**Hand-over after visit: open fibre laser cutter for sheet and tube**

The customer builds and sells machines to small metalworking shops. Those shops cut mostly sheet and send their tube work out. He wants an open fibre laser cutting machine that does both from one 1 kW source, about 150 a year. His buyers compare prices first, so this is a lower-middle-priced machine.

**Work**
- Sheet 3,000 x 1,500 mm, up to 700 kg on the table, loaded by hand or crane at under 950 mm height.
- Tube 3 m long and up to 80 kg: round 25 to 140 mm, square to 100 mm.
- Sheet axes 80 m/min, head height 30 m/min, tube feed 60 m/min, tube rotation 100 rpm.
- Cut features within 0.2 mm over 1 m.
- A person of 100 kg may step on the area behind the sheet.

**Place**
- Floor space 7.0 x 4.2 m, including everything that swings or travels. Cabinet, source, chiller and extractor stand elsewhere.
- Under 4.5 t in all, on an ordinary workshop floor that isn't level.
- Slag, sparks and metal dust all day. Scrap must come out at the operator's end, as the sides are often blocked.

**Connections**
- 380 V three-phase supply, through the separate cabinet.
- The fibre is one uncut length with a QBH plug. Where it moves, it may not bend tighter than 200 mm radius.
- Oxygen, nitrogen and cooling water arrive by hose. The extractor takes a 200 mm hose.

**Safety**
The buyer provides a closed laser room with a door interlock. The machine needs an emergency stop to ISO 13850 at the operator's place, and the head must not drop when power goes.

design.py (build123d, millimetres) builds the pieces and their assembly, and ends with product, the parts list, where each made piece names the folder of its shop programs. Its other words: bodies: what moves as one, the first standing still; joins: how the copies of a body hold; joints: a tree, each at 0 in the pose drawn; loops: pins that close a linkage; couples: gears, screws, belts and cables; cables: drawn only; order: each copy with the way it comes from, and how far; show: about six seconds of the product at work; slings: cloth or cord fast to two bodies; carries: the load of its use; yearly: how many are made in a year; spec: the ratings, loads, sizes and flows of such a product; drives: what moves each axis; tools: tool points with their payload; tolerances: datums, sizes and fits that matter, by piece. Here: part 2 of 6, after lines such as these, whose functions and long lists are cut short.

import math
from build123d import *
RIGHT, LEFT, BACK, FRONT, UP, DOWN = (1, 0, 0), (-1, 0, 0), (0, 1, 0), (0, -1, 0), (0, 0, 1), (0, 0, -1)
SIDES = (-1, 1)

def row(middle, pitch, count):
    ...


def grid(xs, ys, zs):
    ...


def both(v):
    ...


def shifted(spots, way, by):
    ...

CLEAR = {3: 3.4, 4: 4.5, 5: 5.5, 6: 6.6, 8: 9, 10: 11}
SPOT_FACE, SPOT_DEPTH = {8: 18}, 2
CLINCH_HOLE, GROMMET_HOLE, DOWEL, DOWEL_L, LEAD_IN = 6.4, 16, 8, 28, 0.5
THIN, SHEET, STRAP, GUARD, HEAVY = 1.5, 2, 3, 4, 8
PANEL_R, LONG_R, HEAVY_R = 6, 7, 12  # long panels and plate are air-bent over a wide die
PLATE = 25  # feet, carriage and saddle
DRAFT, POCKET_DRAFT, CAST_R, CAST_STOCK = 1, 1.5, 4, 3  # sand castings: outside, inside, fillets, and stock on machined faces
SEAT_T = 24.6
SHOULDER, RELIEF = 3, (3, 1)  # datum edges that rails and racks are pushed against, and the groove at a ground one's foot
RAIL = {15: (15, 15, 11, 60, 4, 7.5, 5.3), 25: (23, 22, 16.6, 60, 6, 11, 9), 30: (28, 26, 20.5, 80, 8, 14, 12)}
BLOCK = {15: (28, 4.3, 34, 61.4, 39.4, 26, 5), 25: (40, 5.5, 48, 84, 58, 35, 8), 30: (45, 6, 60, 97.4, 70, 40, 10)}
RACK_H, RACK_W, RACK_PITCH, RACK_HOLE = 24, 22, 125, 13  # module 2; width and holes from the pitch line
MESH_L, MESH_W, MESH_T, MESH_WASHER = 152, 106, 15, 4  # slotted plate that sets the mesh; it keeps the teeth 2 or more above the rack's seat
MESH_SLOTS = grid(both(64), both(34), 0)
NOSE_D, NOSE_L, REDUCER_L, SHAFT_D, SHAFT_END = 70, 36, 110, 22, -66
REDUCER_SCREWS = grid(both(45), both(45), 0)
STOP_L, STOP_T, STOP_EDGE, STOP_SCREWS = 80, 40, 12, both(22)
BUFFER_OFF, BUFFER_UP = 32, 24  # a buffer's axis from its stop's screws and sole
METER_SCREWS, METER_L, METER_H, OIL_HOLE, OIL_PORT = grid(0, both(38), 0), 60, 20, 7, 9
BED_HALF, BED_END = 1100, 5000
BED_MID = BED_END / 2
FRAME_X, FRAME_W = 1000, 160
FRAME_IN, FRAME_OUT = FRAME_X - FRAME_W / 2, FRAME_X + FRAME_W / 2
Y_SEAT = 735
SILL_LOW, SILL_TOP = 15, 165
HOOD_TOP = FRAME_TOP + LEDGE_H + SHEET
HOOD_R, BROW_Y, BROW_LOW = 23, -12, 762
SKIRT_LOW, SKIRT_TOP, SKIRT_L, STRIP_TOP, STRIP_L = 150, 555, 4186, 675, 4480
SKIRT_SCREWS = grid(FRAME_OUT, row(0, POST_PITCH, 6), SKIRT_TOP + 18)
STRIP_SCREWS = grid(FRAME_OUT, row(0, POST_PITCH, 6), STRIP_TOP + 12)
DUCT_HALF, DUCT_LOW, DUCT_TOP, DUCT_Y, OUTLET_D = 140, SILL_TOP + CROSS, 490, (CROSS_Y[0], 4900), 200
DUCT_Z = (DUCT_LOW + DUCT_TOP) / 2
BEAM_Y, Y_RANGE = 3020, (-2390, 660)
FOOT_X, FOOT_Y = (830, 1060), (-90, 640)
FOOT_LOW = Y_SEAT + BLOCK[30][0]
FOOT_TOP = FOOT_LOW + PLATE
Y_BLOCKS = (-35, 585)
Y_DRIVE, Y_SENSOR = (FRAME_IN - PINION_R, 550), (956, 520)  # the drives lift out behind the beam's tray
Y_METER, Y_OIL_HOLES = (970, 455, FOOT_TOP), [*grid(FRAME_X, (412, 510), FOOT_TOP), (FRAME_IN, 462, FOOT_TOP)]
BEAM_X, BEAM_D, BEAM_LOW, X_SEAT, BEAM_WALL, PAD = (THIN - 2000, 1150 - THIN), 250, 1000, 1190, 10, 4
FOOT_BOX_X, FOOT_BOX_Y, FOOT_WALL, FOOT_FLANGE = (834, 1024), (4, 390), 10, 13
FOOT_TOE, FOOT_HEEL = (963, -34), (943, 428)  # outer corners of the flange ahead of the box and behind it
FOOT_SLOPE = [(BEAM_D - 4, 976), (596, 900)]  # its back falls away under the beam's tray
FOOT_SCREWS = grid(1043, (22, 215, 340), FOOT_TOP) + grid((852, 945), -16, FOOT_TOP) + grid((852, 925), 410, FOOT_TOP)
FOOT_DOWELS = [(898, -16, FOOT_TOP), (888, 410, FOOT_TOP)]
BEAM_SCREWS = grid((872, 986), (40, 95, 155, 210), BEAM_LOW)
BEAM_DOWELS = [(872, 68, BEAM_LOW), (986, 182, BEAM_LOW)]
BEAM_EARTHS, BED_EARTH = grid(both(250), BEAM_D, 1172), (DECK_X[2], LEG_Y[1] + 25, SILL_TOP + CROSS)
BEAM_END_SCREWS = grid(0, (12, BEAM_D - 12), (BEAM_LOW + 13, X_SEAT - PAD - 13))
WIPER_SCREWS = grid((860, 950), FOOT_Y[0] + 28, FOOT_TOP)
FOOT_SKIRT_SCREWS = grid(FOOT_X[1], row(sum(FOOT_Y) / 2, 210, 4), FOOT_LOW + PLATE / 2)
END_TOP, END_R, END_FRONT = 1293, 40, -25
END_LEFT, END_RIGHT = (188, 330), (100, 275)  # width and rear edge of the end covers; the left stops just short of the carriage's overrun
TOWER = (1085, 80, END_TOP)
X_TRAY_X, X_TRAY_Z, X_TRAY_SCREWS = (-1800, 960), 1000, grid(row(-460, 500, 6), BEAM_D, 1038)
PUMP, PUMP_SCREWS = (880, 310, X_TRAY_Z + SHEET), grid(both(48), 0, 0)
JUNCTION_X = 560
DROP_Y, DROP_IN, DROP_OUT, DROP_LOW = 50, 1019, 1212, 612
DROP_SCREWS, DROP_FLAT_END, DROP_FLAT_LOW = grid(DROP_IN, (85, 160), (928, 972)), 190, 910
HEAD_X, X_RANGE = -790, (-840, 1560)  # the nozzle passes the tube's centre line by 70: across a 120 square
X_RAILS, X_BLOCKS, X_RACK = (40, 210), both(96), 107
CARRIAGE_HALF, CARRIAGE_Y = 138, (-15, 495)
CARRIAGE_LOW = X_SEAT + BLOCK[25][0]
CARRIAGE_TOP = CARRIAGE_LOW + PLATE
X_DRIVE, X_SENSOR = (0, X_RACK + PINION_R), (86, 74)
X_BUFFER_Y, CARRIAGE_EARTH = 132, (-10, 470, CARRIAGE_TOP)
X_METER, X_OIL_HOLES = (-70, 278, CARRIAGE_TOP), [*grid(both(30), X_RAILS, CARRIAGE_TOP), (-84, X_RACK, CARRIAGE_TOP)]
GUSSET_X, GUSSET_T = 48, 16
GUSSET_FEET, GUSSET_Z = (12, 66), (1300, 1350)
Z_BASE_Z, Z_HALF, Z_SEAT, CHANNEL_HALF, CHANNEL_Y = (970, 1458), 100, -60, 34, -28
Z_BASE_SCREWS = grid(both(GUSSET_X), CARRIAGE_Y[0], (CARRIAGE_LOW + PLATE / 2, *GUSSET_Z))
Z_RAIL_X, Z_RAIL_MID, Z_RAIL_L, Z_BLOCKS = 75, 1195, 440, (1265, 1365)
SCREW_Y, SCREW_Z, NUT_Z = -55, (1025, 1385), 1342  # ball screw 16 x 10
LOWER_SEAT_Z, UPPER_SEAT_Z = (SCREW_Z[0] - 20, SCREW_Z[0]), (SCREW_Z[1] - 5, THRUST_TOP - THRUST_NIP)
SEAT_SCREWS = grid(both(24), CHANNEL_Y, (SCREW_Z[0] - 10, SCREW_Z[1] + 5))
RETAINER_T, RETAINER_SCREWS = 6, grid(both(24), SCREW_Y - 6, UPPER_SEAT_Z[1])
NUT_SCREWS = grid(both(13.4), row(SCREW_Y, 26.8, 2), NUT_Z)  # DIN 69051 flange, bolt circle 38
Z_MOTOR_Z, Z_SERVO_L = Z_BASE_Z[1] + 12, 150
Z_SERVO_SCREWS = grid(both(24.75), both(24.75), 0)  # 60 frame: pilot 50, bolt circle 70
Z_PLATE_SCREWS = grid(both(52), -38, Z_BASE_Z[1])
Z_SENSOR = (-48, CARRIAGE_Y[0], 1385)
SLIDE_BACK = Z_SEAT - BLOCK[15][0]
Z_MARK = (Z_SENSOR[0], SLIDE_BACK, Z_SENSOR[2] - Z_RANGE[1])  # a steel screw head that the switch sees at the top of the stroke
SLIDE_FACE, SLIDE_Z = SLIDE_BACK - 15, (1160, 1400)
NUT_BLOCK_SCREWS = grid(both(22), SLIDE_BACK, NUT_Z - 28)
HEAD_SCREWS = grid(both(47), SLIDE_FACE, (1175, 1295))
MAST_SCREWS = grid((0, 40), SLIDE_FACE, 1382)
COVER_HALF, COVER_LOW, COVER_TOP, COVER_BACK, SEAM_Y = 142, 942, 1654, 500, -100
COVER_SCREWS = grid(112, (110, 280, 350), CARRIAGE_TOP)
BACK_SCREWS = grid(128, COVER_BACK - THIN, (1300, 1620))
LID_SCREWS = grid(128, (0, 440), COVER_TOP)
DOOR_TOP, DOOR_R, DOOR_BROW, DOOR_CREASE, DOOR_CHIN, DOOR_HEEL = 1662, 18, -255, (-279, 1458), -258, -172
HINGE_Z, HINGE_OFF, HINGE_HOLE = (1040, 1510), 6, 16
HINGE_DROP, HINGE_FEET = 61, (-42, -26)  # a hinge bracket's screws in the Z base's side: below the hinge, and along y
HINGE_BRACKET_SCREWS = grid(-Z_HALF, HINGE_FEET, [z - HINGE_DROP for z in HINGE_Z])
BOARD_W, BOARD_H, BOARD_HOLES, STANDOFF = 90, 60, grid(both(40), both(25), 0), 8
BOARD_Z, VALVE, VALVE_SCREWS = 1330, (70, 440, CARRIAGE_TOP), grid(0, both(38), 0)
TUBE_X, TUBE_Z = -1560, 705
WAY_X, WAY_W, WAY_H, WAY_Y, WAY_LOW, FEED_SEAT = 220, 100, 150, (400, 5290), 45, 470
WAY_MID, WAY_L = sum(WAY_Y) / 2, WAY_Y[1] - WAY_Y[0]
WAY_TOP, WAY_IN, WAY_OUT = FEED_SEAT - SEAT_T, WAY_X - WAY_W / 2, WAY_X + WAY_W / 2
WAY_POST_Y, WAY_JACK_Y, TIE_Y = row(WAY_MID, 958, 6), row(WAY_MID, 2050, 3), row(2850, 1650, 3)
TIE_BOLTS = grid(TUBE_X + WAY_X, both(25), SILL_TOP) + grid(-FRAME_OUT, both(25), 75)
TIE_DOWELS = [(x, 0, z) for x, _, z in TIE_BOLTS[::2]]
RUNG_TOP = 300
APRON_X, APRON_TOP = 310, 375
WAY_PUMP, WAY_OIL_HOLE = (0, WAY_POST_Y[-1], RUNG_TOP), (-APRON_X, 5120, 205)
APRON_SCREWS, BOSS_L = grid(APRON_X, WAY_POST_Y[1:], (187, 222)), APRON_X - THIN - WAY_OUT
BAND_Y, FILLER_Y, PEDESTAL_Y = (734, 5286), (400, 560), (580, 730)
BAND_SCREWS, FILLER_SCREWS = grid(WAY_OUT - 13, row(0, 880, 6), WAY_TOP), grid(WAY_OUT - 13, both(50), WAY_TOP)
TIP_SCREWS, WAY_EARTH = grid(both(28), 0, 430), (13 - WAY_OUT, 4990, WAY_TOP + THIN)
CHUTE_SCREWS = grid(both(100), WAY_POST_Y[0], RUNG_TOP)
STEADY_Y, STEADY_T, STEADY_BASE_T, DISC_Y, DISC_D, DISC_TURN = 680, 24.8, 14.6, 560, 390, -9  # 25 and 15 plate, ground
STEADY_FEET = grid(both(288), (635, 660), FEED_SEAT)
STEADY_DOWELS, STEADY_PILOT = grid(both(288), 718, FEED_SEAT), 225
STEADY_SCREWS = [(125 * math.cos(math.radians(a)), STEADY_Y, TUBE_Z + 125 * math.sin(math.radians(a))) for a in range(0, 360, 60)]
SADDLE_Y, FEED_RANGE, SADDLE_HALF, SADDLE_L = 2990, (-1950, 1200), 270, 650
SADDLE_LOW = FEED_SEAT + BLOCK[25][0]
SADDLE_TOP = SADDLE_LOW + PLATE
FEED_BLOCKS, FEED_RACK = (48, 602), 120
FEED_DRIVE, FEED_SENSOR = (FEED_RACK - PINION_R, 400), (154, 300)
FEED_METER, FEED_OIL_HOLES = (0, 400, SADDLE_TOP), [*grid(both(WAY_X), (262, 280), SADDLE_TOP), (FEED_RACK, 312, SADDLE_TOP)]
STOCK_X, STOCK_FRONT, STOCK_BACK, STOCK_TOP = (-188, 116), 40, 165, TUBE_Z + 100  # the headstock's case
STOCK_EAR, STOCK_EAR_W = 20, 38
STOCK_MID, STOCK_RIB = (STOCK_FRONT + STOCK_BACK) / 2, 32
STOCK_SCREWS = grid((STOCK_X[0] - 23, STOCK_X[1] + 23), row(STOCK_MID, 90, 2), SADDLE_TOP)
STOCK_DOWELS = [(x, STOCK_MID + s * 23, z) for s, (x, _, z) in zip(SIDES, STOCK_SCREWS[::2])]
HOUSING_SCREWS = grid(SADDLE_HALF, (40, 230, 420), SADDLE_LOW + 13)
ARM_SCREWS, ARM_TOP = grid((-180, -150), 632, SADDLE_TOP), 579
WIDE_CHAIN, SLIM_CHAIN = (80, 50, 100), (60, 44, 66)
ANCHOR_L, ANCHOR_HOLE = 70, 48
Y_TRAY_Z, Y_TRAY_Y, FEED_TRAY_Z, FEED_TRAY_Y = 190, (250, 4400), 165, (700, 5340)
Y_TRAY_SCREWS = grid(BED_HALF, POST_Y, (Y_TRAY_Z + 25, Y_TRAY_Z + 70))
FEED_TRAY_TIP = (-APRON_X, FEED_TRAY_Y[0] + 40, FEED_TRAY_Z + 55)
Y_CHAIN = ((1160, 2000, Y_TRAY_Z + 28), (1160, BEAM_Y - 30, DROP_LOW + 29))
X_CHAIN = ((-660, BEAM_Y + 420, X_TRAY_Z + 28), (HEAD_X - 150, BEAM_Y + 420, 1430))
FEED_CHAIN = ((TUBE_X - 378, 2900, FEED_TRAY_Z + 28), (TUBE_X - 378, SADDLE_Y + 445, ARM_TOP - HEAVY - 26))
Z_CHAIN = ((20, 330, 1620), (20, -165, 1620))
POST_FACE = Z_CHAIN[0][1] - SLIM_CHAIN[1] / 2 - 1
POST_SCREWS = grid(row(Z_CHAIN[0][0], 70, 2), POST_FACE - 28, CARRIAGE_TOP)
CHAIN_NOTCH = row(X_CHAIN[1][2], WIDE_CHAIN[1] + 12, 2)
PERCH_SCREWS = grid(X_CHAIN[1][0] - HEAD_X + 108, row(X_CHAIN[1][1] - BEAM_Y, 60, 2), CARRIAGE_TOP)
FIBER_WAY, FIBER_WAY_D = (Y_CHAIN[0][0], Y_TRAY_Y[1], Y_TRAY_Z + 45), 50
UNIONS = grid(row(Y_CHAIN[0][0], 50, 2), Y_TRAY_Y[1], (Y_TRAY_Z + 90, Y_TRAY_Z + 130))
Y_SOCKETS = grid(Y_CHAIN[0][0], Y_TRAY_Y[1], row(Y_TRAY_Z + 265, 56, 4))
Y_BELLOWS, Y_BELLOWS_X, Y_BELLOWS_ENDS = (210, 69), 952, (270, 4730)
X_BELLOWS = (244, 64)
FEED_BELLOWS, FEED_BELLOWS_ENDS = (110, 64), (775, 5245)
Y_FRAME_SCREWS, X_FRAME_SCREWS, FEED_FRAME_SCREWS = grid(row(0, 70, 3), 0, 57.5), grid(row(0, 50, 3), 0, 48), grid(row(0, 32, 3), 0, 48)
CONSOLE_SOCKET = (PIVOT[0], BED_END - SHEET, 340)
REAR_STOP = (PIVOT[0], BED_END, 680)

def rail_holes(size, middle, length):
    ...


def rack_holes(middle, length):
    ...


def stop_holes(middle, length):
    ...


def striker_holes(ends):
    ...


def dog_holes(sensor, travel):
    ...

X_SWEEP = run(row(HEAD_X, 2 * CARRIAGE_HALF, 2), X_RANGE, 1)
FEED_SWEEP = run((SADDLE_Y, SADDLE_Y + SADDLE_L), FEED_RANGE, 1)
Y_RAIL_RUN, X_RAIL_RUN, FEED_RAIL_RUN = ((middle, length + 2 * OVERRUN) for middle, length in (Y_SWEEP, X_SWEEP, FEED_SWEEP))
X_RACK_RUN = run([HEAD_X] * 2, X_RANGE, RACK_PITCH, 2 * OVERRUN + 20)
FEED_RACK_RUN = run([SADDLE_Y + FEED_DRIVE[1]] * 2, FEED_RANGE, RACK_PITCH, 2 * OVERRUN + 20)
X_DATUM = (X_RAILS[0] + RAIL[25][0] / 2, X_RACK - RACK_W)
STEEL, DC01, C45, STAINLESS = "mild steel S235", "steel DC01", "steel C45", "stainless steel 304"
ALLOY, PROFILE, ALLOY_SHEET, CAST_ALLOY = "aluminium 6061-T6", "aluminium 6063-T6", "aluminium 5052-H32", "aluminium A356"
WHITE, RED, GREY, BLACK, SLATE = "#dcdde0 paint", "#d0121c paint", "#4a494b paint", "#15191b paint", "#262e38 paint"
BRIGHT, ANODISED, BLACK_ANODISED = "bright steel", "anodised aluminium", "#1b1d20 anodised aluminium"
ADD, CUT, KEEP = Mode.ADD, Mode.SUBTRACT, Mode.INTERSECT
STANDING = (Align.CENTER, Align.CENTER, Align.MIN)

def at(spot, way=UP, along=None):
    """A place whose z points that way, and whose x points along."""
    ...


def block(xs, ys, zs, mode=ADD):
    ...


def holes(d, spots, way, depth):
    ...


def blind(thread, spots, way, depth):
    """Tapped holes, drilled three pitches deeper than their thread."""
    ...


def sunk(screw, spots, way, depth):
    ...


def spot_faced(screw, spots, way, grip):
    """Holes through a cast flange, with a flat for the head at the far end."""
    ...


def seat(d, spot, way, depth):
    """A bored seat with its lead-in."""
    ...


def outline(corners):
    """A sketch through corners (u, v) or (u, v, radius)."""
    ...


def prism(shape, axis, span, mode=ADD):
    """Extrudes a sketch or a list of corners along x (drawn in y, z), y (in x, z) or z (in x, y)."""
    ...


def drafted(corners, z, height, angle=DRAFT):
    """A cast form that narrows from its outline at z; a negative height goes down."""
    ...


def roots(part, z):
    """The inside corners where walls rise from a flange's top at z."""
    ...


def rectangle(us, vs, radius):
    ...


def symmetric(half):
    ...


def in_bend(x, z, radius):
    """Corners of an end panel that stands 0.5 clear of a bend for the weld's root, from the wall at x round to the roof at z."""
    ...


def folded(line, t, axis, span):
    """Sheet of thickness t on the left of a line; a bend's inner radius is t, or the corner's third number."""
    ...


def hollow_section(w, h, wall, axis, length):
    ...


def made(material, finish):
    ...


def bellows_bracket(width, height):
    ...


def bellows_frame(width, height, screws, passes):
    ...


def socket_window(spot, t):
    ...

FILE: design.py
@made(DC01, GREY)
def make_rear_panel():
    with BuildPart() as part:
        prism(symmetric([(BED_HALF - SHEET, SKIRT_LOW), *in_bend(BED_HALF - SHEET, HOOD_TOP - SHEET, HOOD_R)]), "y", (BED_END - SHEET, BED_END))
        holes(OUTLET_D + 10, [(0, BED_END, DUCT_Z)], FRONT, SHEET)
        socket_window(CONSOLE_SOCKET, SHEET)
        holes(22.5, [REAR_STOP], FRONT, SHEET)
    return part.part


def skirt():
    folded([(FRAME_OUT + 1, SKIRT_LOW), (BED_HALF, SKIRT_LOW, PANEL_R), (BED_HALF, SKIRT_TOP, PANEL_R), (FRAME_OUT + THIN, SKIRT_TOP, PANEL_R), (FRAME_OUT + THIN, SKIRT_TOP + 30)], THIN, "y", both(SKIRT_L / 2))
    holes(CLEAR[6], SKIRT_SCREWS, RIGHT, THIN)


@made(DC01, WHITE)
def make_left_skirt():
    with BuildPart() as part:
        skirt()
    return part.part


@made(DC01, WHITE)
def make_right_skirt():
    with BuildPart() as part:
        skirt()
        holes(CLEAR[8], shifted(Y_TRAY_SCREWS, FRONT, BED_MID), LEFT, THIN)
    return part.part


@made(DC01, RED)
def make_side_strip():
    with BuildPart() as part:
        x = BED_HALF - SHEET - 0.5  # its ends go behind the hoods
        folded([(x, SKIRT_TOP), (x, STRIP_TOP, PANEL_R), (FRAME_OUT + THIN, STRIP_TOP, PANEL_R), (FRAME_OUT + THIN, STRIP_TOP + 22)], THIN, "y", both(STRIP_L / 2))
        holes(CLEAR[6], STRIP_SCREWS, RIGHT, THIN)
    return part.part


def chain_tray(xs, ys, z, walls):
    folded([(xs[0], z + walls[0]), (xs[0], z, LONG_R), (xs[1], z, LONG_R), (xs[1], z + walls[1])], SHEET, "y", ys)


@made(STEEL, GREY)
def make_y_chain_tray():
    with BuildPart() as part:
        chain_tray((BED_HALF, 2 * Y_CHAIN[0][0] - BED_HALF), Y_TRAY_Y, Y_TRAY_Z, (85, 40))
        holes(7.5, Y_TRAY_SCREWS, RIGHT, SHEET)
        holes(12.5, shifted(Y_TRAY_SCREWS[::2], RIGHT, 100), RIGHT, 30)  # for the driver
        holes(CLINCH_HOLE, grid(row(Y_CHAIN[0][0], WIDE_CHAIN[2] - 32, 2), Y_CHAIN[0][1] + ANCHOR_HOLE, Y_TRAY_Z), UP, SHEET)
    return part.part


@made(STEEL, GREY)
def make_bulkhead():
    """Stands in the Y tray's rear end. Water and gas pass below the sockets, so a leak drips clear."""
    with BuildPart() as part:
        left, right, y = BED_HALF + SHEET, 2 * Y_CHAIN[0][0] - BED_HALF - SHEET, Y_TRAY_Y[1]
        folded([(right, y - 50), (right, y), (left, y), (left, y - 50)], SHEET, "z", (Y_TRAY_Z + 10, Y_SOCKETS[-1][2] + 35))
        holes(FIBER_WAY_D, [FIBER_WAY], FRONT, SHEET)  # passes the fiber's QBH plug
        holes(12.5, UNIONS, FRONT, SHEET)
        for spot in shifted(Y_SOCKETS, FRONT, SHEET):
            socket_window(spot, SHEET)
    return part.part


# ---------------------------------------------------------------- gantry

def block_screws(size, spots):
    return [(x + u, y + v, z) for x, y, z in spots for u, v, _ in grid(both(BLOCK[size][5] / 2), both(BLOCK[size][5] / 2), 0)]


def meter_screws(spot):
    return shifted(METER_SCREWS, spot, 1)


def drive_holes(spot, along_y, top):
    """Room for a rack drive's pinion, and the threads for its slotted plate."""
    holes(NOSE_D + 10, [(*spot, top)], DOWN, PLATE)
    holes(8, [(spot[0] + (v if along_y else u), spot[1] + (u if along_y else v), top) for u, v, _ in MESH_SLOTS], DOWN, PLATE)


def foot_plate():
    prism(rectangle(FOOT_X, FOOT_Y, 3), "z", (FOOT_LOW, FOOT_TOP))
    sunk(8, block_screws(30, grid(FRAME_X, Y_BLOCKS, FOOT_TOP)), DOWN, PLATE)
    drive_holes(Y_DRIVE, True, FOOT_TOP)
    holes(12, [(*Y_SENSOR, FOOT_TOP)], DOWN, PLATE)
    holes(5, WIPER_SCREWS + meter_screws(Y_METER), DOWN, PLATE)
    holes(OIL_HOLE, Y_OIL_HOLES, DOWN, PLATE)
    holes(8, FOOT_SCREWS, DOWN, PLATE)
    holes(DOWEL, FOOT_DOWELS, DOWN, PLATE)
    holes(8, grid(FRAME_IN - BUFFER_UP, striker_holes(FOOT_Y), FOOT_TOP), DOWN, PLATE)
    blind(5, FOOT_SKIRT_SCREWS, LEFT, 12)
    for y, way in zip(FOOT_Y, (BACK, FRONT)):
        blind(4, [(Y_BELLOWS_X + x, y, Y_SEAT + z) for x, _, z in Y_FRAME_SCREWS], way, 10)


@made(ALLOY, BLACK)
def make_right_foot_plate():
    with BuildPart() as part:
        foot_plate()
    return part.part


@made(ALLOY, BLACK)
def make_left_foot_plate():
    with BuildPart() as part:
        foot_plate()
        mirror(about=Plane.YZ, mode=Mode.REPLACE)
    return part.part


@made(DC01, BLACK)
def make_foot_skirt():
    """Covers the guide blocks between the two bellows."""
    with BuildPart() as part:
        prism(rectangle(FOOT_Y, (Y_SEAT + 4, FOOT_TOP), 3), "x", both(SHEET / 2))
        holes(CLEAR[5], [(SHEET / 2, y, z) for _, y, z in FOOT_SKIRT_SCREWS], LEFT, SHEET)
    return part.part


def foot_rooms():
    """The cored hollows, with a cross wall under the beam's back."""
    (x0, x1), (y0, y1), (neck, high), (tail, _) = FOOT_BOX_X, FOOT_BOX_Y, *FOOT_SLOPE
    sole, xs = FOOT_TOP - CAST_STOCK, (x0 + FOOT_WALL, x1 - FOOT_WALL)
    with BuildPart(mode=Mode.PRIVATE) as rooms:
        drafted(rectangle(xs, (neck + 1, y1 - FOOT_WALL), 10), sole, high - sole, POCKET_DRAFT)
        prism([(y, z - FOOT_WALL) for y, z in [(neck, BEAM_LOW), *FOOT_SLOPE, (tail, BEAM_LOW)]], "x", FOOT_X, CUT)
        drafted(rectangle(xs, (y0 + FOOT_WALL, neck - 6), 10), sole, BEAM_LOW - FOOT_FLANGE - SPOT_DEPTH - sole, POCKET_DRAFT)
        fillet(rooms.faces().sort_by(Axis.Z)[-2:].edges(), CAST_R)
    return rooms.part


def foot_form(stock=0):
    """A closed box on a flange; its outer wall runs on beside the drive. Stock is left on the sole and the beam's pad."""
    (x0, x1), (y0, y1), (neck, high), (tail, low) = FOOT_BOX_X, FOOT_BOX_Y, *FOOT_SLOPE
    sole, flange, inner, outer = FOOT_TOP - CAST_STOCK, FOOT_TOP + FOOT_FLANGE + SPOT_DEPTH, FOOT_X[0], FOOT_X[1] - 1
    fin, back, ledge = outer - FOOT_WALL - 9, y1 - FOOT_WALL - 6, x0 - inner
    (toe_x, toe_y), (heel_x, heel_y) = FOOT_TOE, FOOT_HEEL
    with BuildPart(mode=Mode.PRIVATE) as form:
        drafted([(x0, y0, 12), (x1, y0, 12), (x1, back, 6), (outer - ledge, back, 12), (outer - ledge, tail, 5), (fin, tail, 5), (fin, y1, 10), (x0, y1, 12)], sole, BEAM_LOW + stock - sole)
        prism([(neck, BEAM_LOW + 10), (neck + 1, high, CAST_R), (tail + 1, low), (tail + 1, BEAM_LOW + 10)], "x", FOOT_X, CUT)
        drafted([(inner, toe_y, 8), (toe_x, toe_y, 8), (toe_x, y0 - ledge, 6), (outer, y0 - ledge, 8), (outer, tail + ledge, 9), (fin - ledge, tail + ledge, 9),
                 (fin - ledge, y1 + ledge, 6), (heel_x, y1 + ledge, 6), (heel_x, heel_y, 8), (inner, heel_y, 8)], sole, flange - sole)
        fillet(roots(form.part, flange), CAST_R - 1)
        split(bisect_by=Plane.XY.offset(FOOT_TOP - stock))
    return form.part


def beam_foot():
    add(foot_form())
    add(foot_rooms(), mode=CUT)
    for screws, pins, way in ((FOOT_SCREWS, FOOT_DOWELS, UP), (BEAM_SCREWS, BEAM_DOWELS, DOWN)):
        spot_faced(8, screws, way, FOOT_FLANGE)
        holes(DOWEL, pins, way, FOOT_FLANGE + SPOT_DEPTH)


@made(CAST_ALLOY, BLACK)
def make_right_foot():
    with BuildPart() as part:
        beam_foot()
        prism(rectangle((DROP_IN, FOOT_X[1]), (-20, DROP_FLAT_END), 10), "z", (DROP_FLAT_LOW, BEAM_LOW), CUT)  # a flat for the cable drop
        holes(6, DROP_SCREWS, LEFT, 2 * FOOT_WALL)
    return part.part


@made(CAST_ALLOY, BLACK)
def make_left_foot():
    with BuildPart() as part:
        beam_foot()
        mirror(about=Plane.YZ, mode=Mode.REPLACE)
    return part.part


def beam_section(stock=0):
    """Stock is left on the pads, the datum rib's sides and the sole for grinding."""
    top = X_SEAT - PAD  # walls, eight ribs and a central tube
    middle, w, h = (BEAM_D / 2, (BEAM_LOW + top) / 2), BEAM_D - 16, top - BEAM_LOW - 2 * BEAM_WALL
    with BuildSketch(mode=Mode.PRIVATE) as cells:
        with Locations(middle):
            Rectangle(w, h)
            chamfer(cells.vertices(), 18)
            Circle(30, mode=CUT)
            for angle in (0, 90, *both(math.degrees(math.atan2(h, w)))):
                Rectangle(2 * w, 4.5, rotation=angle, mode=CUT)
            fillet(cells.vertices(), 2)
            Circle(25.5)
    with BuildSketch(mode=Mode.PRIVATE) as section:
        add(outline(rectangle((0, BEAM_D), (BEAM_LOW - stock, top), 3)))
        for y, width in ((X_RAILS[0], 44), (X_RAILS[1], 44), (X_RACK - RACK_W / 2 - 1, RACK_W)):
            with Locations((y, top)):
                Rectangle(width, 2 * (PAD + stock))
        with Locations((sum(X_DATUM) / 2, X_SEAT)):
            Rectangle(X_DATUM[1] - X_DATUM[0] + 2 * RELIEF[0], 2 * RELIEF[1], mode=CUT)
        with Locations((sum(X_DATUM) / 2, top)):
            Rectangle(X_DATUM[1] - X_DATUM[0] + 2 * stock, 2 * (PAD + SHOULDER))
        add(cells.sketch, mode=CUT)
    return section.sketch


@made(PROFILE, WHITE)
def make_beam():
    with BuildPart() as part:
        prism(beam_section(), "x", BEAM_X)
        seats = grid(rail_holes(25, *X_RAIL_RUN), X_RAILS, X_SEAT) + grid(rack_holes(*X_RACK_RUN), X_RACK - RACK_HOLE, X_SEAT)
        holes(6, seats, DOWN, BEAM_WALL + PAD)
        holes(10, grid(stop_holes(*X_SWEEP), X_BUFFER_Y + BUFFER_OFF, X_SEAT - PAD), DOWN, BEAM_WALL)
        holes(4, grid(dog_holes(HEAD_X + X_SENSOR[0], X_RANGE), X_SENSOR[1], X_SEAT + SHOULDER), DOWN, BEAM_WALL + PAD + SHOULDER)
        holes(8, [(s * x, y, z) for s in SIDES for x, y, z in BEAM_SCREWS + BEAM_DOWELS], UP, BEAM_WALL)
        holes(5, X_TRAY_SCREWS, FRONT, 8)
        blind(5, BEAM_EARTHS, FRONT, 12)
        for x, way in zip(BEAM_X, (RIGHT, LEFT)):
            blind(5, shifted(BEAM_END_SCREWS, RIGHT, x), way, 12)
    return part.part


@made(ALLOY, ANODISED)
def make_mesh_plate():
    with BuildPart() as part:
        prism(rectangle(both(MESH_L / 2), both(MESH_W / 2), 10), "z", (0, MESH_T))
        seat(NOSE_D, (0, 0, MESH_T), DOWN, MESH_T)
        holes(6, REDUCER_SCREWS, UP, MESH_T)
        with BuildSketch():
            with Locations(*MESH_SLOTS):
                SlotCenterToCenter(5, CLEAR[8], rotation=90)
        extrude(amount=MESH_T, mode=CUT)
    return part.part


@made(STAINLESS, "brushed stainless steel")
def make_spark_guard():
    with BuildPart() as part:
        y = FOOT_Y[0]
        prism([(845, y - 160, 6), (1050, y - 160, 6), (1050, y + 20, 3), (965, y + 20, 3), (965, y + 40, 3), (845, y + 40, 3)], "z", both(GUARD / 2))
        holes(CLEAR[5], [(x, v, GUARD / 2) for x, v, _ in WIPER_SCREWS], DOWN, GUARD)
    return part.part


def end_shell(side, width, back):
    """End wall and roof of a beam's end cover; x from the beam's end face."""
    folded([(side * THIN, BEAM_LOW + 1), (side * THIN, END_TOP, END_R), (side * (THIN - width), END_TOP)][::side], THIN, "y", (END_FRONT, back))
    holes(CLEAR[5], BEAM_END_SCREWS, (side, 0, 0), THIN)


def end_panel(side, width):
    inner = side * (THIN - width)
    prism([(0, BEAM_LOW + 1), *[(side * x, *rest) for x, *rest in in_bend(0, END_TOP - THIN, END_R)], (inner, END_TOP - THIN), (inner, BEAM_LOW + 1)], "y", (0, THIN))


@made(DC01, WHITE)
def make_left_end_cover():
    with BuildPart() as part:
        end_shell(-1, *END_LEFT)
    return part.part


@made(DC01, GREY)
def make_left_end_panel():
    with BuildPart() as part:
        end_panel(-1, END_LEFT[0])
    return part.part


@made(DC01, WHITE)
def make_right_end_cover():
    with BuildPart() as part:
        end_shell(1, *END_RIGHT)
        holes(22.5, shifted([TOWER], LEFT, BEAM_X[1]), DOWN, THIN)
    return part.part


@made(DC01, GREY)
def make_right_end_panel():
    with BuildPart() as part:
        end_panel(1, END_RIGHT[0])
    return part.part


@made(ALLOY_SHEET, BLACK)
def make_x_chain_tray():
    with BuildPart() as part:
        folded([(BEAM_D, X_TRAY_Z + 50), (BEAM_D, X_TRAY_Z, PANEL_R), (480, X_TRAY_Z, PANEL_R), (480, X_TRAY_Z + 50)], SHEET, "x", X_TRAY_X)
        holes(CLEAR[6], X_TRAY_SCREWS, BACK, SHEET)
        holes(CLINCH_HOLE, grid(X_CHAIN[0][0] + ANCHOR_HOLE, row(X_CHAIN[0][1] - BEAM_Y, WIDE_CHAIN[2] - 32, 2), X_TRAY_Z), UP, SHEET)
        holes(CLINCH_HOLE, [(x + u, PUMP[1], X_TRAY_Z) for x in (PUMP[0], JUNCTION_X) for u, _, _ in PUMP_SCREWS], UP, SHEET)
        for x in both(720):  # leads and oil lines go down to the feet
            prism(rectangle(row(x, 140, 2), (275, 368), 10), "z", (X_TRAY_Z, X_TRAY_Z + SHEET), CUT)
    return part.part


@made(STEEL, WHITE)
def make_cable_drop():
    """Hangs from the right foot and draws the Y chain."""
    with BuildPart() as part:
        inner, top = DROP_IN, BEAM_LOW - 4
        folded([(inner, DROP_Y + 125), (inner, DROP_Y), (DROP_OUT + 8, DROP_Y), (DROP_OUT + 8, DROP_Y + 125)], STRAP, "z", (DROP_LOW + 70, top))
        block((inner, BED_HALF + 8), (DROP_Y, DROP_Y + 125), (DROP_LOW, FOOT_TOP + 20), CUT)
        block((inner, inner + 8), (DROP_Y, DROP_Y + 125), (DROP_LOW, DROP_FLAT_LOW + 3), CUT)
        folded([(DROP_Y - 60, DROP_LOW), (DROP_Y + STRAP, DROP_LOW), (DROP_Y + STRAP, DROP_LOW + 80)], STRAP, "x", (BED_HALF + 8, DROP_OUT - 2))
        prism(rectangle(row(Y_CHAIN[1][0], 72, 2), (DROP_LOW + 12, DROP_LOW + 56), 4), "y", (DROP_Y, DROP_Y + STRAP), CUT)
        holes(CLEAR[6], DROP_SCREWS, RIGHT, STRAP)
        holes(CLINCH_HOLE, grid(row(Y_CHAIN[1][0], WIDE_CHAIN[2] - 32, 2), Y_CHAIN[1][1] - BEAM_Y + ANCHOR_HOLE, DROP_LOW), UP, STRAP)
    return part.part


# ---------------------------------------------------------------- carriage and Z unit

@made(ALLOY, ANODISED)
def make_carriage_plate():
    with BuildPart() as part:
        prism(rectangle(both(CARRIAGE_HALF), CARRIAGE_Y, 3), "z", (CARRIAGE_LOW, CARRIAGE_TOP))
        prism(rectangle((-90, 90), (325, 380), 15), "z", (CARRIAGE_LOW, CARRIAGE_TOP), CUT)
        sunk(6, block_screws(25, grid(X_BLOCKS, X_RAILS, CARRIAGE_TOP)), DOWN, PLATE)
        drive_holes(X_DRIVE, False, CARRIAGE_TOP)
        holes(12, [(*X_SENSOR, CARRIAGE_TOP)], DOWN, PLATE)
        holes(CLEAR[6], grid(both(GUSSET_X), GUSSET_FEET, CARRIAGE_TOP), DOWN, PLATE)
        holes(5, [(s * x, y, z) for s in SIDES for x, y, z in COVER_SCREWS] + POST_SCREWS + PERCH_SCREWS + [(VALVE[0], VALVE[1] + y, CARRIAGE_TOP) for _, y, _ in VALVE_SCREWS], DOWN, PLATE)
        holes(5, [*meter_screws(X_METER), CARRIAGE_EARTH], DOWN, PLATE)
        holes(OIL_HOLE, X_OIL_HOLES, DOWN, PLATE)
        holes(8, grid(striker_holes(both(CARRIAGE_HALF)), X_BUFFER_Y, CARRIAGE_TOP), DOWN, PLATE)
        blind(8, Z_BASE_SCREWS[::3], BACK, 18)
        for s in SIDES:
            blind(4, [(s * CARRIAGE_HALF, BEAM_D / 2 + u, X_SEAT + z) for u, _, z in X_FRAME_SCREWS], (-s, 0, 0), 10)
    return part.part


@made(ALLOY, ANODISED)
def make_gusset():
    with BuildPart() as part:
        y = CARRIAGE_Y[0]
        prism([(y, CARRIAGE_TOP), (78, CARRIAGE_TOP), (78, CARRIAGE_TOP + 28), (y + 28, CARRIAGE_TOP + 112), (y, CARRIAGE_TOP + 112)], "x", both(GUSSET_T / 2))
        blind(6, grid(0, GUSSET_FEET, CARRIAGE_TOP), UP, 13)
        blind(8, grid(0, y, GUSSET_Z), BACK, 18)
    return part.part


@made(ALLOY, ANODISED)
def make_z_base():
    with BuildPart() as part:
        block(both(Z_HALF), (Z_SEAT - SHOULDER, CARRIAGE_Y[0]), Z_BASE_Z)
        block(both(Z_RAIL_X + RAIL[15][0] / 2), (Z_SEAT - SHOULDER, Z_SEAT), Z_BASE_Z, CUT)
        block(both(CHANNEL_HALF), (Z_SEAT, CHANNEL_Y), Z_BASE_Z, CUT)
        blind(4, grid(both(Z_RAIL_X), Z_SEAT, rail_holes(15, Z_RAIL_MID, Z_RAIL_L)), BACK, 12)
        holes(CLEAR[8], Z_BASE_SCREWS, FRONT, 45)
        holes(CLEAR[6], SEAT_SCREWS, BACK, 13)
        holes(12, [Z_SENSOR], FRONT, 45)
        blind(6, Z_PLATE_SCREWS, DOWN, 15)
        blind(5, HINGE_BRACKET_SCREWS, RIGHT, 10)
    return part.part


def screw_seat(zs, screws, bearing, depth):
    prism(rectangle(both(CHANNEL_HALF - 0.1), (SCREW_Y - 27, CHANNEL_Y), 2), "z", zs)
    seat(bearing, (0, SCREW_Y, zs[1]), DOWN, depth)
    holes(22, [(0, SCREW_Y, zs[1])], DOWN, zs[1] - zs[0])
    blind(6, screws, FRONT, 14)


@made(ALLOY, ANODISED)
def make_lower_bearing_seat():
    with BuildPart() as part:
        screw_seat(LOWER_SEAT_Z, SEAT_SCREWS[::2], 26, 8)  # bearing 6000
    return part.part


@made(ALLOY, ANODISED)
def make_upper_bearing_seat():
    with BuildPart() as part:
        screw_seat(UPPER_SEAT_Z, SEAT_SCREWS[1::2], 28, UPPER_SEAT_Z[1] - SCREW_Z[1])  # a pair of bearings 7001
        holes(5, RETAINER_SCREWS, DOWN, UPPER_SEAT_Z[1] - UPPER_SEAT_Z[0])
    return part.part


@made(STEEL, "zinc steel")
def make_bearing_retainer():
    with BuildPart() as part:
        prism(rectangle(both(32), row(SCREW_Y, 44, 2), 4), "z", (UPPER_SEAT_Z[1], UPPER_SEAT_Z[1] + RETAINER_T))
        holes(24, [(0, SCREW_Y, UPPER_SEAT_Z[1])], UP, RETAINER_T)
        holes(CLEAR[5], RETAINER_SCREWS, UP, RETAINER_T)
    return part.part


@made(ALLOY, ANODISED)
def make_z_motor_plate():
    with BuildPart() as part:
        prism(rectangle(both(64), (SCREW_Y - 31, CARRIAGE_Y[0]), 4), "z", (Z_BASE_Z[1], Z_MOTOR_Z))
        seat(50, (0, SCREW_Y, Z_MOTOR_Z), DOWN, 12)
        holes(5, [(x, SCREW_Y + y, Z_MOTOR_Z) for x, y, _ in Z_SERVO_SCREWS], DOWN, 12)
        holes(CLEAR[6], Z_PLATE_SCREWS, UP, 12)
    return part.part


@made(ALLOY, ANODISED)
def make_nut_block():
    with BuildPart() as part:
        prism(rectangle(both(30), (SLIDE_BACK, CHANNEL_Y - 4), 2), "z", (NUT_Z - 38, NUT_Z))
        seat(28, (0, SCREW_Y, NUT_Z), DOWN, 38)
        blind(5, NUT_SCREWS, DOWN, 12)
        blind(6, NUT_BLOCK_SCREWS, BACK, 12)
    return part.part


def z_block_screws():
    return [(x, SLIDE_FACE, z) for x, z, _ in block_screws(15, grid(both(Z_RAIL_X), Z_BLOCKS, 0))]


@made(ALLOY, ANODISED)
def make_z_slide():
    with BuildPart() as part:
        prism(symmetric([(60, SLIDE_Z[0], 6), (Z_HALF - 3, SLIDE_Z[0] + 70, 6), (Z_HALF - 3, SLIDE_Z[1], 6)]), "y", (SLIDE_FACE, SLIDE_BACK))
        sunk(4, z_block_screws(), BACK, 15)
        holes(6, [Z_MARK], FRONT, 15)
        holes(CLEAR[6], NUT_BLOCK_SCREWS, FRONT, 15)
        holes(5, HEAD_SCREWS + MAST_SCREWS, BACK, 15)
    return part.part


@made(STEEL, BLACK)
def make_chain_mast():
    with BuildPart() as part:
        x, y, z = Z_CHAIN[1]
        face = y + SLIM_CHAIN[1] / 2 + 1
        folded([(SLIDE_FACE, 1368), (SLIDE_FACE, 1500), (face + STRAP, 1500), (face + STRAP, z - 30)], STRAP, "x", row(x, SLIM_CHAIN[2], 2))
        holes(CLEAR[5], MAST_SCREWS, FRONT, STRAP)
        holes(CLINCH_HOLE, grid(row(x, SLIM_CHAIN[2] - 32, 2), face, z - ANCHOR_HOLE), BACK, STRAP)
    return part.part


@made(STEEL, BLACK)
def make_chain_post():
    with BuildPart() as part:
        x, _, z = Z_CHAIN[0]
        folded([(POST_FACE - 45, CARRIAGE_TOP), (POST_FACE, CARRIAGE_TOP), (POST_FACE, z - 30)], STRAP, "x", row(x, 110, 2))
        holes(CLEAR[5], POST_SCREWS, UP, STRAP)
        holes(CLINCH_HOLE, grid(row(x, SLIM_CHAIN[2] - 32, 2), POST_FACE, z - ANCHOR_HOLE), FRONT, STRAP)
        holes(3, [(x + u, POST_FACE, BOARD_Z + v) for u, v, _ in BOARD_HOLES], FRONT, STRAP)
    return part.part


@made(STEEL, BLACK)
def make_chain_perch():
    with BuildPart() as part:
        x, y, z = X_CHAIN[1][0] - HEAD_X, X_CHAIN[1][1] - BEAM_Y, X_CHAIN[1][2] - WIDE_CHAIN[1] / 2 - 1
        folded([(x + 25, z - STRAP), (x + 80, z - STRAP), (x + 80, CARRIAGE_TOP), (x + 125, CARRIAGE_TOP)], STRAP, "y", row(y, WIDE_CHAIN[2], 2))
        holes(CLEAR[5], PERCH_SCREWS, UP, STRAP)
        holes(CLINCH_HOLE, grid(x + ANCHOR_HOLE, row(y, WIDE_CHAIN[2] - 32, 2), z), DOWN, STRAP)
    return part.part


@made("FR4", "green")
def make_signal_board():
    with BuildPart() as part:
        prism(rectangle(both(BOARD_W / 2), both(BOARD_H / 2), 2), "z", (0, 1.6))
        holes(3.2, BOARD_HOLES, UP, 1.6)
    return part.part


def cover_side():
    x, low = COVER_HALF, CARRIAGE_TOP + 5
    prism([(SEAM_Y + 1, COVER_LOW), (-5, COVER_LOW), (-5, low), (COVER_BACK - 5, low), (COVER_BACK - 5, COVER_TOP - 5), (SEAM_Y + 1, COVER_TOP - 5)], "x", (x - THIN, x))
    for span in ((75, 135), (250, 365)):  # feet between the carriage's screws
        folded([(x - 40, CARRIAGE_TOP), (x, CARRIAGE_TOP), (x, low + 20)], THIN, "y", span)
    folded([(x, COVER_TOP - 30), (x, COVER_TOP), (x - 23, COVER_TOP)], THIN, "y", (SEAM_Y + 1, COVER_BACK - 8))
    for span in ((low, CHAIN_NOTCH[0]), (CHAIN_NOTCH[1], COVER_TOP - 8)):  # flanges for the back
        folded([(x, COVER_BACK - 20), (x, COVER_BACK - THIN), (x - 23, COVER_BACK - THIN)], THIN, "z", span)
    holes(CLINCH_HOLE, BACK_SCREWS, FRONT, THIN)
    holes(CLEAR[6], COVER_SCREWS, UP, THIN)
    holes(CLINCH_HOLE, LID_SCREWS, DOWN, THIN)


@made(DC01, WHITE)
def make_right_cover_side():
    with BuildPart() as part:
        cover_side()
    return part.part


@made(DC01, WHITE)
def make_left_cover_side():
    with BuildPart() as part:
        cover_side()
        block((0, COVER_HALF), (X_CHAIN[1][1] - BEAM_Y - WIDE_CHAIN[2] / 2 - 4, COVER_BACK), CHAIN_NOTCH, CUT)  # open to the rear: it comes off past the X chain
        holes(CLEAR[8], hinge_screws(COVER_HALF, 1), LEFT, THIN)  # the hinges' screws pass with play to their brackets
        mirror(about=Plane.YZ, mode=Mode.REPLACE)
    return part.part


def hinge_screws(x, side):
    return grid(x, SEAM_Y + side * HINGE_HOLE, [z + v for z in HINGE_Z for v in both(15)])

@made(STEEL, "zinc steel")
def make_hinge_bracket():
    """Carries a hinge of the door on the Z base, through the cover's side; z from the hinge."""
    with BuildPart() as part:
        face, web = THIN + GUARD - COVER_HALF, Z_SEAT - SHOULDER
        folded([(face, SEAM_Y + 4), (face, web), (-Z_HALF, web), (-Z_HALF, CARRIAGE_Y[0] - 1)], GUARD, "z", (-HINGE_DROP - 9, 25))
        holes(CLEAR[5], grid(-Z_HALF, HINGE_FEET, -HINGE_DROP), LEFT, GUARD)
        holes(5, shifted(hinge_screws(face, 1)[:2], DOWN, HINGE_Z[0]), LEFT, GUARD)
    return part.part


@made(DC01, WHITE)
def make_cover_back():
    with BuildPart() as part:
        block(both(COVER_HALF), (COVER_BACK - THIN, COVER_BACK), (CARRIAGE_TOP + 5, COVER_TOP - 3))
        holes(CLEAR[6], [(s * x, y, z) for s in SIDES for x, y, z in BACK_SCREWS], BACK, THIN)
        with BuildSketch(Plane.XZ.offset(-COVER_BACK)):  # vents for the motors
            with Locations(*[(x, z) for x in both(60) for z in row(1550, 16, 6)]):
                SlotOverall(90, 6)
        extrude(amount=THIN, mode=CUT)
    return part.part


@made(DC01, RED)
def make_cover_lid():
    with BuildPart() as part:
        folded(symmetric([(-COVER_HALF - 10, COVER_TOP - 26), (-COVER_HALF - 0.5, COVER_TOP)]), THIN, "y", (SEAM_Y + 32, COVER_BACK + 8))
        prism(rectangle(row(Z_CHAIN[0][0], SLIM_CHAIN[2] + 10, 2), (SEAM_Y, Z_CHAIN[0][1] + 40), 5), "z", (COVER_TOP, COVER_TOP + THIN), CUT)
        holes(CLEAR[6], [(s * x, y, z) for s in SIDES for x, y, z in LID_SCREWS], UP, THIN)
    return part.part


def door_cheek():
    back, brow = SEAM_Y - 1, DOOR_TOP - DOOR_R - 5
    folded([(COVER_HALF, COVER_LOW), (COVER_HALF, DOOR_TOP, DOOR_R), (0, DOOR_TOP)], THIN, "y", (DOOR_CREASE[0], back))
    prism([(back, COVER_LOW), (back, DOOR_TOP), (DOOR_BROW, DOOR_TOP), (DOOR_BROW, brow), DOOR_CREASE, (DOOR_HEEL, COVER_LOW)], "x", (0, COVER_HALF), KEEP)
    prism(rectangle(both(95), (DOOR_BROW + 22, 0), 5), "z", (brow, DOOR_TOP), CUT)  # the Z chain passes here


@made(DC01, WHITE)
def make_right_door_cheek():
    with BuildPart() as part:
        door_cheek()
    return part.part


@made(DC01, WHITE)
def make_left_door_cheek():
    with BuildPart() as part:
        door_cheek()
        holes(CLINCH_HOLE, hinge_screws(COVER_HALF, -1), LEFT, THIN)
        mirror(about=Plane.YZ, mode=Mode.REPLACE)
    return part.part


@made(DC01, GREY)
def make_door_face():
    with BuildPart() as part:
        half, y = COVER_HALF - THIN, DOOR_BROW + 1
        folded([(y, DOOR_TOP - THIN), (y, DOOR_TOP - DOOR_R - 8), (DOOR_CREASE[0] + 1, DOOR_CREASE[1]), (DOOR_CHIN, COVER_LOW)], THIN, "x", both(half))
        prism(symmetric([(half, COVER_LOW - 5), *in_bend(half, DOOR_TOP - THIN, DOOR_R)]), "y", (DOOR_CREASE[0], 0), KEEP)
    return part.part


@made(STEEL, WHITE)
def make_catch_tab():
    """One on the cover carries the door's magnet; one on the door is its strike."""
    with BuildPart() as part:
        prism([(-18, -30, 5), (18, -30), (18, 30), (-18, 30, 5)], "y", (0, 5))
        holes(4, [(0, 0, 0)], BACK, 5)
    return part.part


@made(DC01, GREY)
def make_door_gore():
    with BuildPart() as part:
        prism([(DOOR_CHIN + THIN + 0.3, COVER_LOW), (DOOR_HEEL + 20, COVER_LOW), (DOOR_CREASE[0] + 24, DOOR_CREASE[1]), (DOOR_CREASE[0] + THIN + 1.3, DOOR_CREASE[1])], "x", both(THIN / 2))
    return part.part


# ---------------------------------------------------------------- tube bed

@made(STEEL, BLACK)
def make_way_girder():
    with BuildPart() as part:
        hollow_section(WAY_W, WAY_H, 6, "y", WAY_L)
        spots = shifted(BAND_SCREWS, BACK, sum(BAND_Y) / 2) + shifted(FILLER_SCREWS, BACK, sum(FILLER_Y) / 2) + [(-WAY_EARTH[0], *WAY_EARTH[1:])]
        holes(5, [(s * (x - WAY_X), y - WAY_MID, WAY_H / 2) for s in SIDES for x, y, _ in spots], DOWN, 6)
    return part.part


WAY_SILL_DOWELS = grid(0, [tie - WAY_MID for tie in TIE_Y], (SILL_TOP - WAY_LOW) / 2)


@made(STEEL, BLACK)
def make_way_sill():
    with BuildPart() as part:
        hollow_section(WAY_W, SILL_TOP - WAY_LOW, 6, "y", WAY_L)
        holes(6, [(0, tie + y - WAY_MID, (SILL_TOP - WAY_LOW) / 2) for tie in TIE_Y for _, y, _ in TIE_BOLTS[:2]], DOWN, 6)
        holes(DOWEL, WAY_SILL_DOWELS, DOWN, 6)
    return part.part


@made(STEEL, BLACK)
def make_way_post():
    with BuildPart() as part:
        hollow_section(WAY_W, WAY_W, 6, "z", WAY_TOP - WAY_H - SILL_TOP)
        holes(9, [(0, -WAY_W / 2, 0)], BACK, 6)  # vent for welding
    return part.part


@made(STEEL, BLACK)
def make_way_rung():
    with BuildPart() as part:
        hollow_section(WAY_W - 20, WAY_H, 6, "x", 2 * WAY_IN)
        holes(5, [(x, 0, WAY_H / 2) for x, _, _ in CHUTE_SCREWS + PUMP_SCREWS], DOWN, 6)
    return part.part


@made(STEEL, BLACK)
def make_way_cap():
    with BuildPart() as part:
        block(both(WAY_W / 2), (0, 4), (WAY_LOW, WAY_TOP))
        holes(4, TIP_SCREWS, BACK, 4)
    return part.part


def way_seat(xs, rail):
    block(xs, (WAY_Y[0] + 10, WAY_Y[1] - 5), (WAY_TOP, FEED_SEAT))
    holes(6, grid(rail, rail_holes(25, *FEED_RAIL_RUN), FEED_SEAT), DOWN, SEAT_T)
    holes(5, grid(row(rail, 30, 2), (FEED_BELLOWS_ENDS[0] - 25, FEED_BELLOWS_ENDS[1] + 25), FEED_SEAT), DOWN, SEAT_T)


@made(STEEL, BLACK)
def make_outer_way_seat():
    with BuildPart() as part:
        way_seat(row(-WAY_X, 50, 2), -WAY_X)
    return part.part


@made(STEEL, BLACK)
def make_inner_way_seat():
    with BuildPart() as part:
        way_seat((FEED_RACK, WAY_X + 25), WAY_X)
        holes(6, grid(FEED_RACK + RACK_HOLE, rack_holes(*FEED_RACK_RUN), FEED_SEAT), DOWN, SEAT_T)
        blind(10, grid(FEED_RACK, stop_holes(*FEED_SWEEP), FEED_SEAT - STOP_EDGE), RIGHT, 20)
        holes(4, grid(FEED_SENSOR[0], dog_holes(SADDLE_Y + FEED_SENSOR[1], FEED_RANGE), FEED_SEAT), DOWN, SEAT_T)
    return part.part


@made(STEEL, BLACK)
def make_bed_tie():
    """Cranked to pass under the left skirt."""
    with BuildPart() as part:
        x = -FRAME_OUT - HEAVY
        folded([(TIE_BOLTS[0][0] - 30, SILL_TOP), (-1230, SILL_TOP, HEAVY_R), (-1185, 120, HEAVY_R), (x, 120, HEAVY_R), (x, 55)], HEAVY, "y", both(50))
        holes(HEAVY + 0.5, TIE_BOLTS[:2], UP, HEAVY)
        holes(HEAVY + 0.5, TIE_BOLTS[2:], LEFT, HEAVY)
        for spot, way in zip(TIE_DOWELS, (UP, LEFT)):
            holes(DOWEL, [spot], way, HEAVY)
    return part.part


def band(length, screws):
    folded([(APRON_X - THIN, APRON_TOP - 30), (APRON_X - THIN, WAY_TOP + THIN, LONG_R), (WAY_OUT - 21, WAY_TOP + THIN)], THIN, "y", both(length / 2))
    with BuildSketch(Plane.XY.offset(WAY_TOP), mode=Mode.PRIVATE) as slots:  # slots take up the frame's scatter in length
        with Locations(*[spot[:2] for spot in screws]):
            SlotCenterToCenter(6, CLEAR[5], rotation=90)
    extrude(slots.sketch, THIN, mode=CUT)


@made(DC01, RED)
def make_way_band():
    with BuildPart() as part:
        band(BAND_Y[1] - BAND_Y[0], [*BAND_SCREWS, (-WAY_EARTH[0], sum(BAND_Y) / 2 - WAY_EARTH[1], WAY_TOP)])
    return part.part


@made(DC01, "#77767a paint")
def make_way_filler():
    with BuildPart() as part:
        band(FILLER_Y[1] - FILLER_Y[0], FILLER_SCREWS)
    return part.part


def apron():
    front, back, low = WAY_Y[0] - 6, WAY_Y[1] + 3, WAY_LOW - 5
    edge = [(front + 5, low + 10), (back, low + 10), (back, WAY_TOP - 3), (4747, WAY_TOP - 3), (4653, APRON_TOP), (465, APRON_TOP), (front + 5, 300)]
    prism(edge, "x", (APRON_X - THIN, APRON_X))
    folded([(WAY_OUT + 2, low), (APRON_X, low, LONG_R), (APRON_X, low + 20)], THIN, "y", (front + 5, back))
    folded([(WAY_OUT + 2, front), (APRON_X, front), (APRON_X, front + 20)], THIN, "z", (low + 10, 295))
    holes(CLEAR[8], APRON_SCREWS, LEFT, THIN)


@made(DC01, WHITE)
def make_inner_apron():
    with BuildPart() as part:
        apron()
        for y in TIE_Y:  # the ties pass here
            prism(rectangle(row(y, 120, 2), (SILL_TOP - 8, SILL_TOP + 20), 5), "x", (APRON_X - THIN, APRON_X), CUT)
    return part.part


@made(DC01, WHITE)
def make_outer_apron():
    with BuildPart() as part:
        apron()
        mirror(about=Plane.YZ, mode=Mode.REPLACE)
        holes(GROMMET_HOLE, [WAY_OIL_HOLE], RIGHT, THIN)
        holes(CLINCH_HOLE, [FEED_TRAY_TIP], RIGHT, THIN)
    return part.part


@made(STEEL, BLACK)
def make_panel_boss():
    """Welded to a post; carries an apron or a chain tray."""
    with BuildPart() as part:
        block(both(12.5), both(12.5), (-BOSS_L, 0))
        blind(6, [(0, 0, 0)], DOWN, 14)
    return part.part


@made(STEEL, WHITE)
def make_tail_panel():
    with BuildPart() as part:
        y = WAY_Y[1] + 4
        folded(symmetric([(-APRON_X, y + 40), (-APRON_X, y)]), STRAP, "z", (WAY_LOW, 545))
        holes(CLEAR[5], [(s * WAY_X + x, y, z) for s in SIDES for x, _, z in TIP_SCREWS], BACK, STRAP)
    return part.part


@made(STEEL, SLATE)
def make_way_tip():
    with BuildPart() as part:
        prism(rectangle(both(FEED_BELLOWS[0] / 2 + 2), (420, 540), 3), "y", (-GUARD, 0))
        holes(CLEAR[4], TIP_SCREWS, FRONT, GUARD)
        holes(4, shifted(FEED_FRAME_SCREWS, UP, FEED_SEAT), FRONT, GUARD)
    return part.part


@made(STAINLESS, "brushed stainless steel")
def make_chute():
    with BuildPart() as part:
        folded([(WAY_Y[0], RUNG_TOP + 50), (WAY_Y[0], RUNG_TOP), (480, RUNG_TOP), (690, 440)], THIN, "x", (-WAY_IN + 6, WAY_IN - 6))
        holes(CLEAR[5], CHUTE_SCREWS, UP, THIN)
    return part.part


@made(STEEL, GREY)
def make_feed_chain_tray():
    with BuildPart() as part:
        x = FEED_CHAIN[0][0] - TUBE_X
        xs, (front, back) = (2 * x + APRON_X, -APRON_X), FEED_TRAY_Y
        chain_tray(xs, (front, back - 6), FEED_TRAY_Z, (55, 70))
        folded([(back - 30, FEED_TRAY_Z), (back, FEED_TRAY_Z), (back, FEED_TRAY_Z + 70)], SHEET, "x", (xs[0] + 10, xs[1] - 10))
        socket_window((x, back - SHEET, FEED_TRAY_Z + 36), SHEET)
        holes(GROMMET_HOLE + 8, [WAY_OIL_HOLE], LEFT, SHEET)
        holes(CLEAR[6], [FEED_TRAY_TIP], LEFT, SHEET)
        prism([(FEED_TRAY_Y[0], FEED_TRAY_Z + 25), (1500, FEED_TRAY_Z + 25), (1580, FEED_TRAY_Z + 55), (FEED_TRAY_Y[0], FEED_TRAY_Z + 55)], "x", (2 * x + APRON_X, x), CUT)
        holes(7.5, [(-x, y, z) for x, y, z in APRON_SCREWS], LEFT, SHEET)
        holes(CLINCH_HOLE, grid(row(x, WIDE_CHAIN[2] - 32, 2), FEED_CHAIN[0][1] + ANCHOR_HOLE, FEED_TRAY_Z), UP, SHEET)
    return part.part


@made(STEEL, BLACK)
def make_feed_bellows_bracket():
    with BuildPart() as part:
        bellows_bracket(*FEED_BELLOWS)
    return part.part


@made(DC01, BLACK)
def make_feed_bellows_frame():
    with BuildPart() as part:
        bellows_frame(*FEED_BELLOWS, FEED_FRAME_SCREWS, [(0, 27, 24)])
    return part.part


@made(DC01, BLACK)
def make_x_bellows_frame():
    with BuildPart() as part:
        bellows_frame(*X_BELLOWS, X_FRAME_SCREWS, [(y - BEAM_D / 2, 30, 26) for y in (*X_RAILS, X_RACK - RACK_W / 2)] + [(X_BUFFER_Y - BEAM_D / 2, 48, 42)])
    return part.part


@made(STEEL, BLACK)
def make_pedestal_foot():
    with BuildPart() as part:
        block(both(18), PEDESTAL_Y, (FEED_SEAT - 89.6, FEED_SEAT))  # 90 bar, ground level with the rails' seats
        blind(10, [(0, y, z) for _, y, z in STEADY_FEET[:2]], DOWN, 20)
        dowel, drill, depth = [(0, *STEADY_DOWELS[0][1:])], DOWEL - 0.2, DOWEL_L / 2 + 4
        holes(DOWEL, dowel, DOWN, depth - 0.5)
        holes(drill, dowel, DOWN, depth)
        with Locations(at(shifted(dowel, DOWN, depth)[0], DOWN)):
            Cone(drill / 2, 0, 0.3 * drill, align=STANDING, mode=CUT)
    return part.part


@made(STEEL, SLATE)
def make_pedestal_base():
    with BuildPart() as part:
        block(both(305), (620, 730), (FEED_SEAT, FEED_SEAT + STEADY_BASE_T))
        holes(CLEAR[10], STEADY_FEET, UP, STEADY_BASE_T)
        holes(DOWEL, STEADY_DOWELS, UP, STEADY_BASE_T)
    return part.part


@made(STEEL, SLATE)
def make_pedestal(face_stock=0, bore_stock=0):
    """Its face and the bore for the steady's spigot are finished after welding, from the base's sole."""
    with BuildPart() as part:
        prism(symmetric([(298, FEED_SEAT + STEADY_BASE_T), (298, 582, 5), (170, 676, 15), (170, 795, 5), (122, 850, 5)]), "y", (STEADY_Y - face_stock, STEADY_Y + STEADY_T))
        holes(STEADY_PILOT - 2 * bore_stock, [(0, STEADY_Y + STEADY_T, TUBE_Z)], FRONT, PLATE)
        holes(CLEAR[8], shifted(STEADY_SCREWS, BACK, STEADY_T), FRONT, PLATE)
    return part.part


# ---------------------------------------------------------------- saddle and spindle

@made(ALLOY, BLACK)
def make_saddle():
    with BuildPart() as part:
        prism(rectangle(both(SADDLE_HALF), (0, SADDLE_L), 3), "z", (SADDLE_LOW, SADDLE_TOP))
        sunk(6, block_screws(25, grid(both(WAY_X), FEED_BLOCKS, SADDLE_TOP)), DOWN, PLATE)
        drive_holes(FEED_DRIVE, True, SADDLE_TOP)
        holes(12, [(*FEED_SENSOR, SADDLE_TOP)], DOWN, PLATE)
        holes(10, STOCK_SCREWS, DOWN, PLATE)
        holes(6, ARM_SCREWS, DOWN, PLATE)
        holes(DOWEL, STOCK_DOWELS, DOWN, PLATE)
        holes(8, grid(FEED_RACK - BUFFER_UP, striker_holes((0, SADDLE_L)), SADDLE_TOP), DOWN, PLATE)
        holes(5, meter_screws(FEED_METER), DOWN, PLATE)
        holes(OIL_HOLE, FEED_OIL_HOLES, DOWN, PLATE)
        for s in SIDES:
            blind(5, [(s * x, y, z) for x, y, z in HOUSING_SCREWS], (-s, 0, 0), 11)
        for y, way in ((0, BACK), (SADDLE_L, FRONT)):
            blind(4, [(s * WAY_X + x, y, FEED_SEAT + z) for s in SIDES for x, _, z in FEED_FRAME_SCREWS], way, 10)
    return part.part


def parted(corners, half):
    """A form drawn in x and z that narrows both ways from the headstock's parting."""
    extrude(Pos(0, STOCK_MID, 0) * (Plane.XZ * outline(corners)), half, both=True, taper=DRAFT)


def headstock_form():
    """A case with two ears and two ribs, as moulded: with stock on its ends, rim and sole."""
    (x0, x1), sole, rim, ear = STOCK_X, SADDLE_TOP - CAST_STOCK - 1, STOCK_TOP + CAST_STOCK + 1, SADDLE_TOP + STOCK_EAR + CAST_STOCK
    side = lambda x, out: [(x + out, sole), (x + out, ear, 3), (x, ear, CAST_R), (x, rim)]
    with BuildPart(mode=Mode.PRIVATE) as form:
        parted(side(x1, STOCK_EAR_W) + side(x0, -STOCK_EAR_W)[::-1], STOCK_MID - STOCK_FRONT + CAST_STOCK)
        parted(rectangle((x0 - STOCK_RIB, x1 + STOCK_RIB), (SADDLE_TOP, TUBE_Z + 65), 16), 8)
        fillet(form.edges(Select.NEW), 2.5)
    return form.part
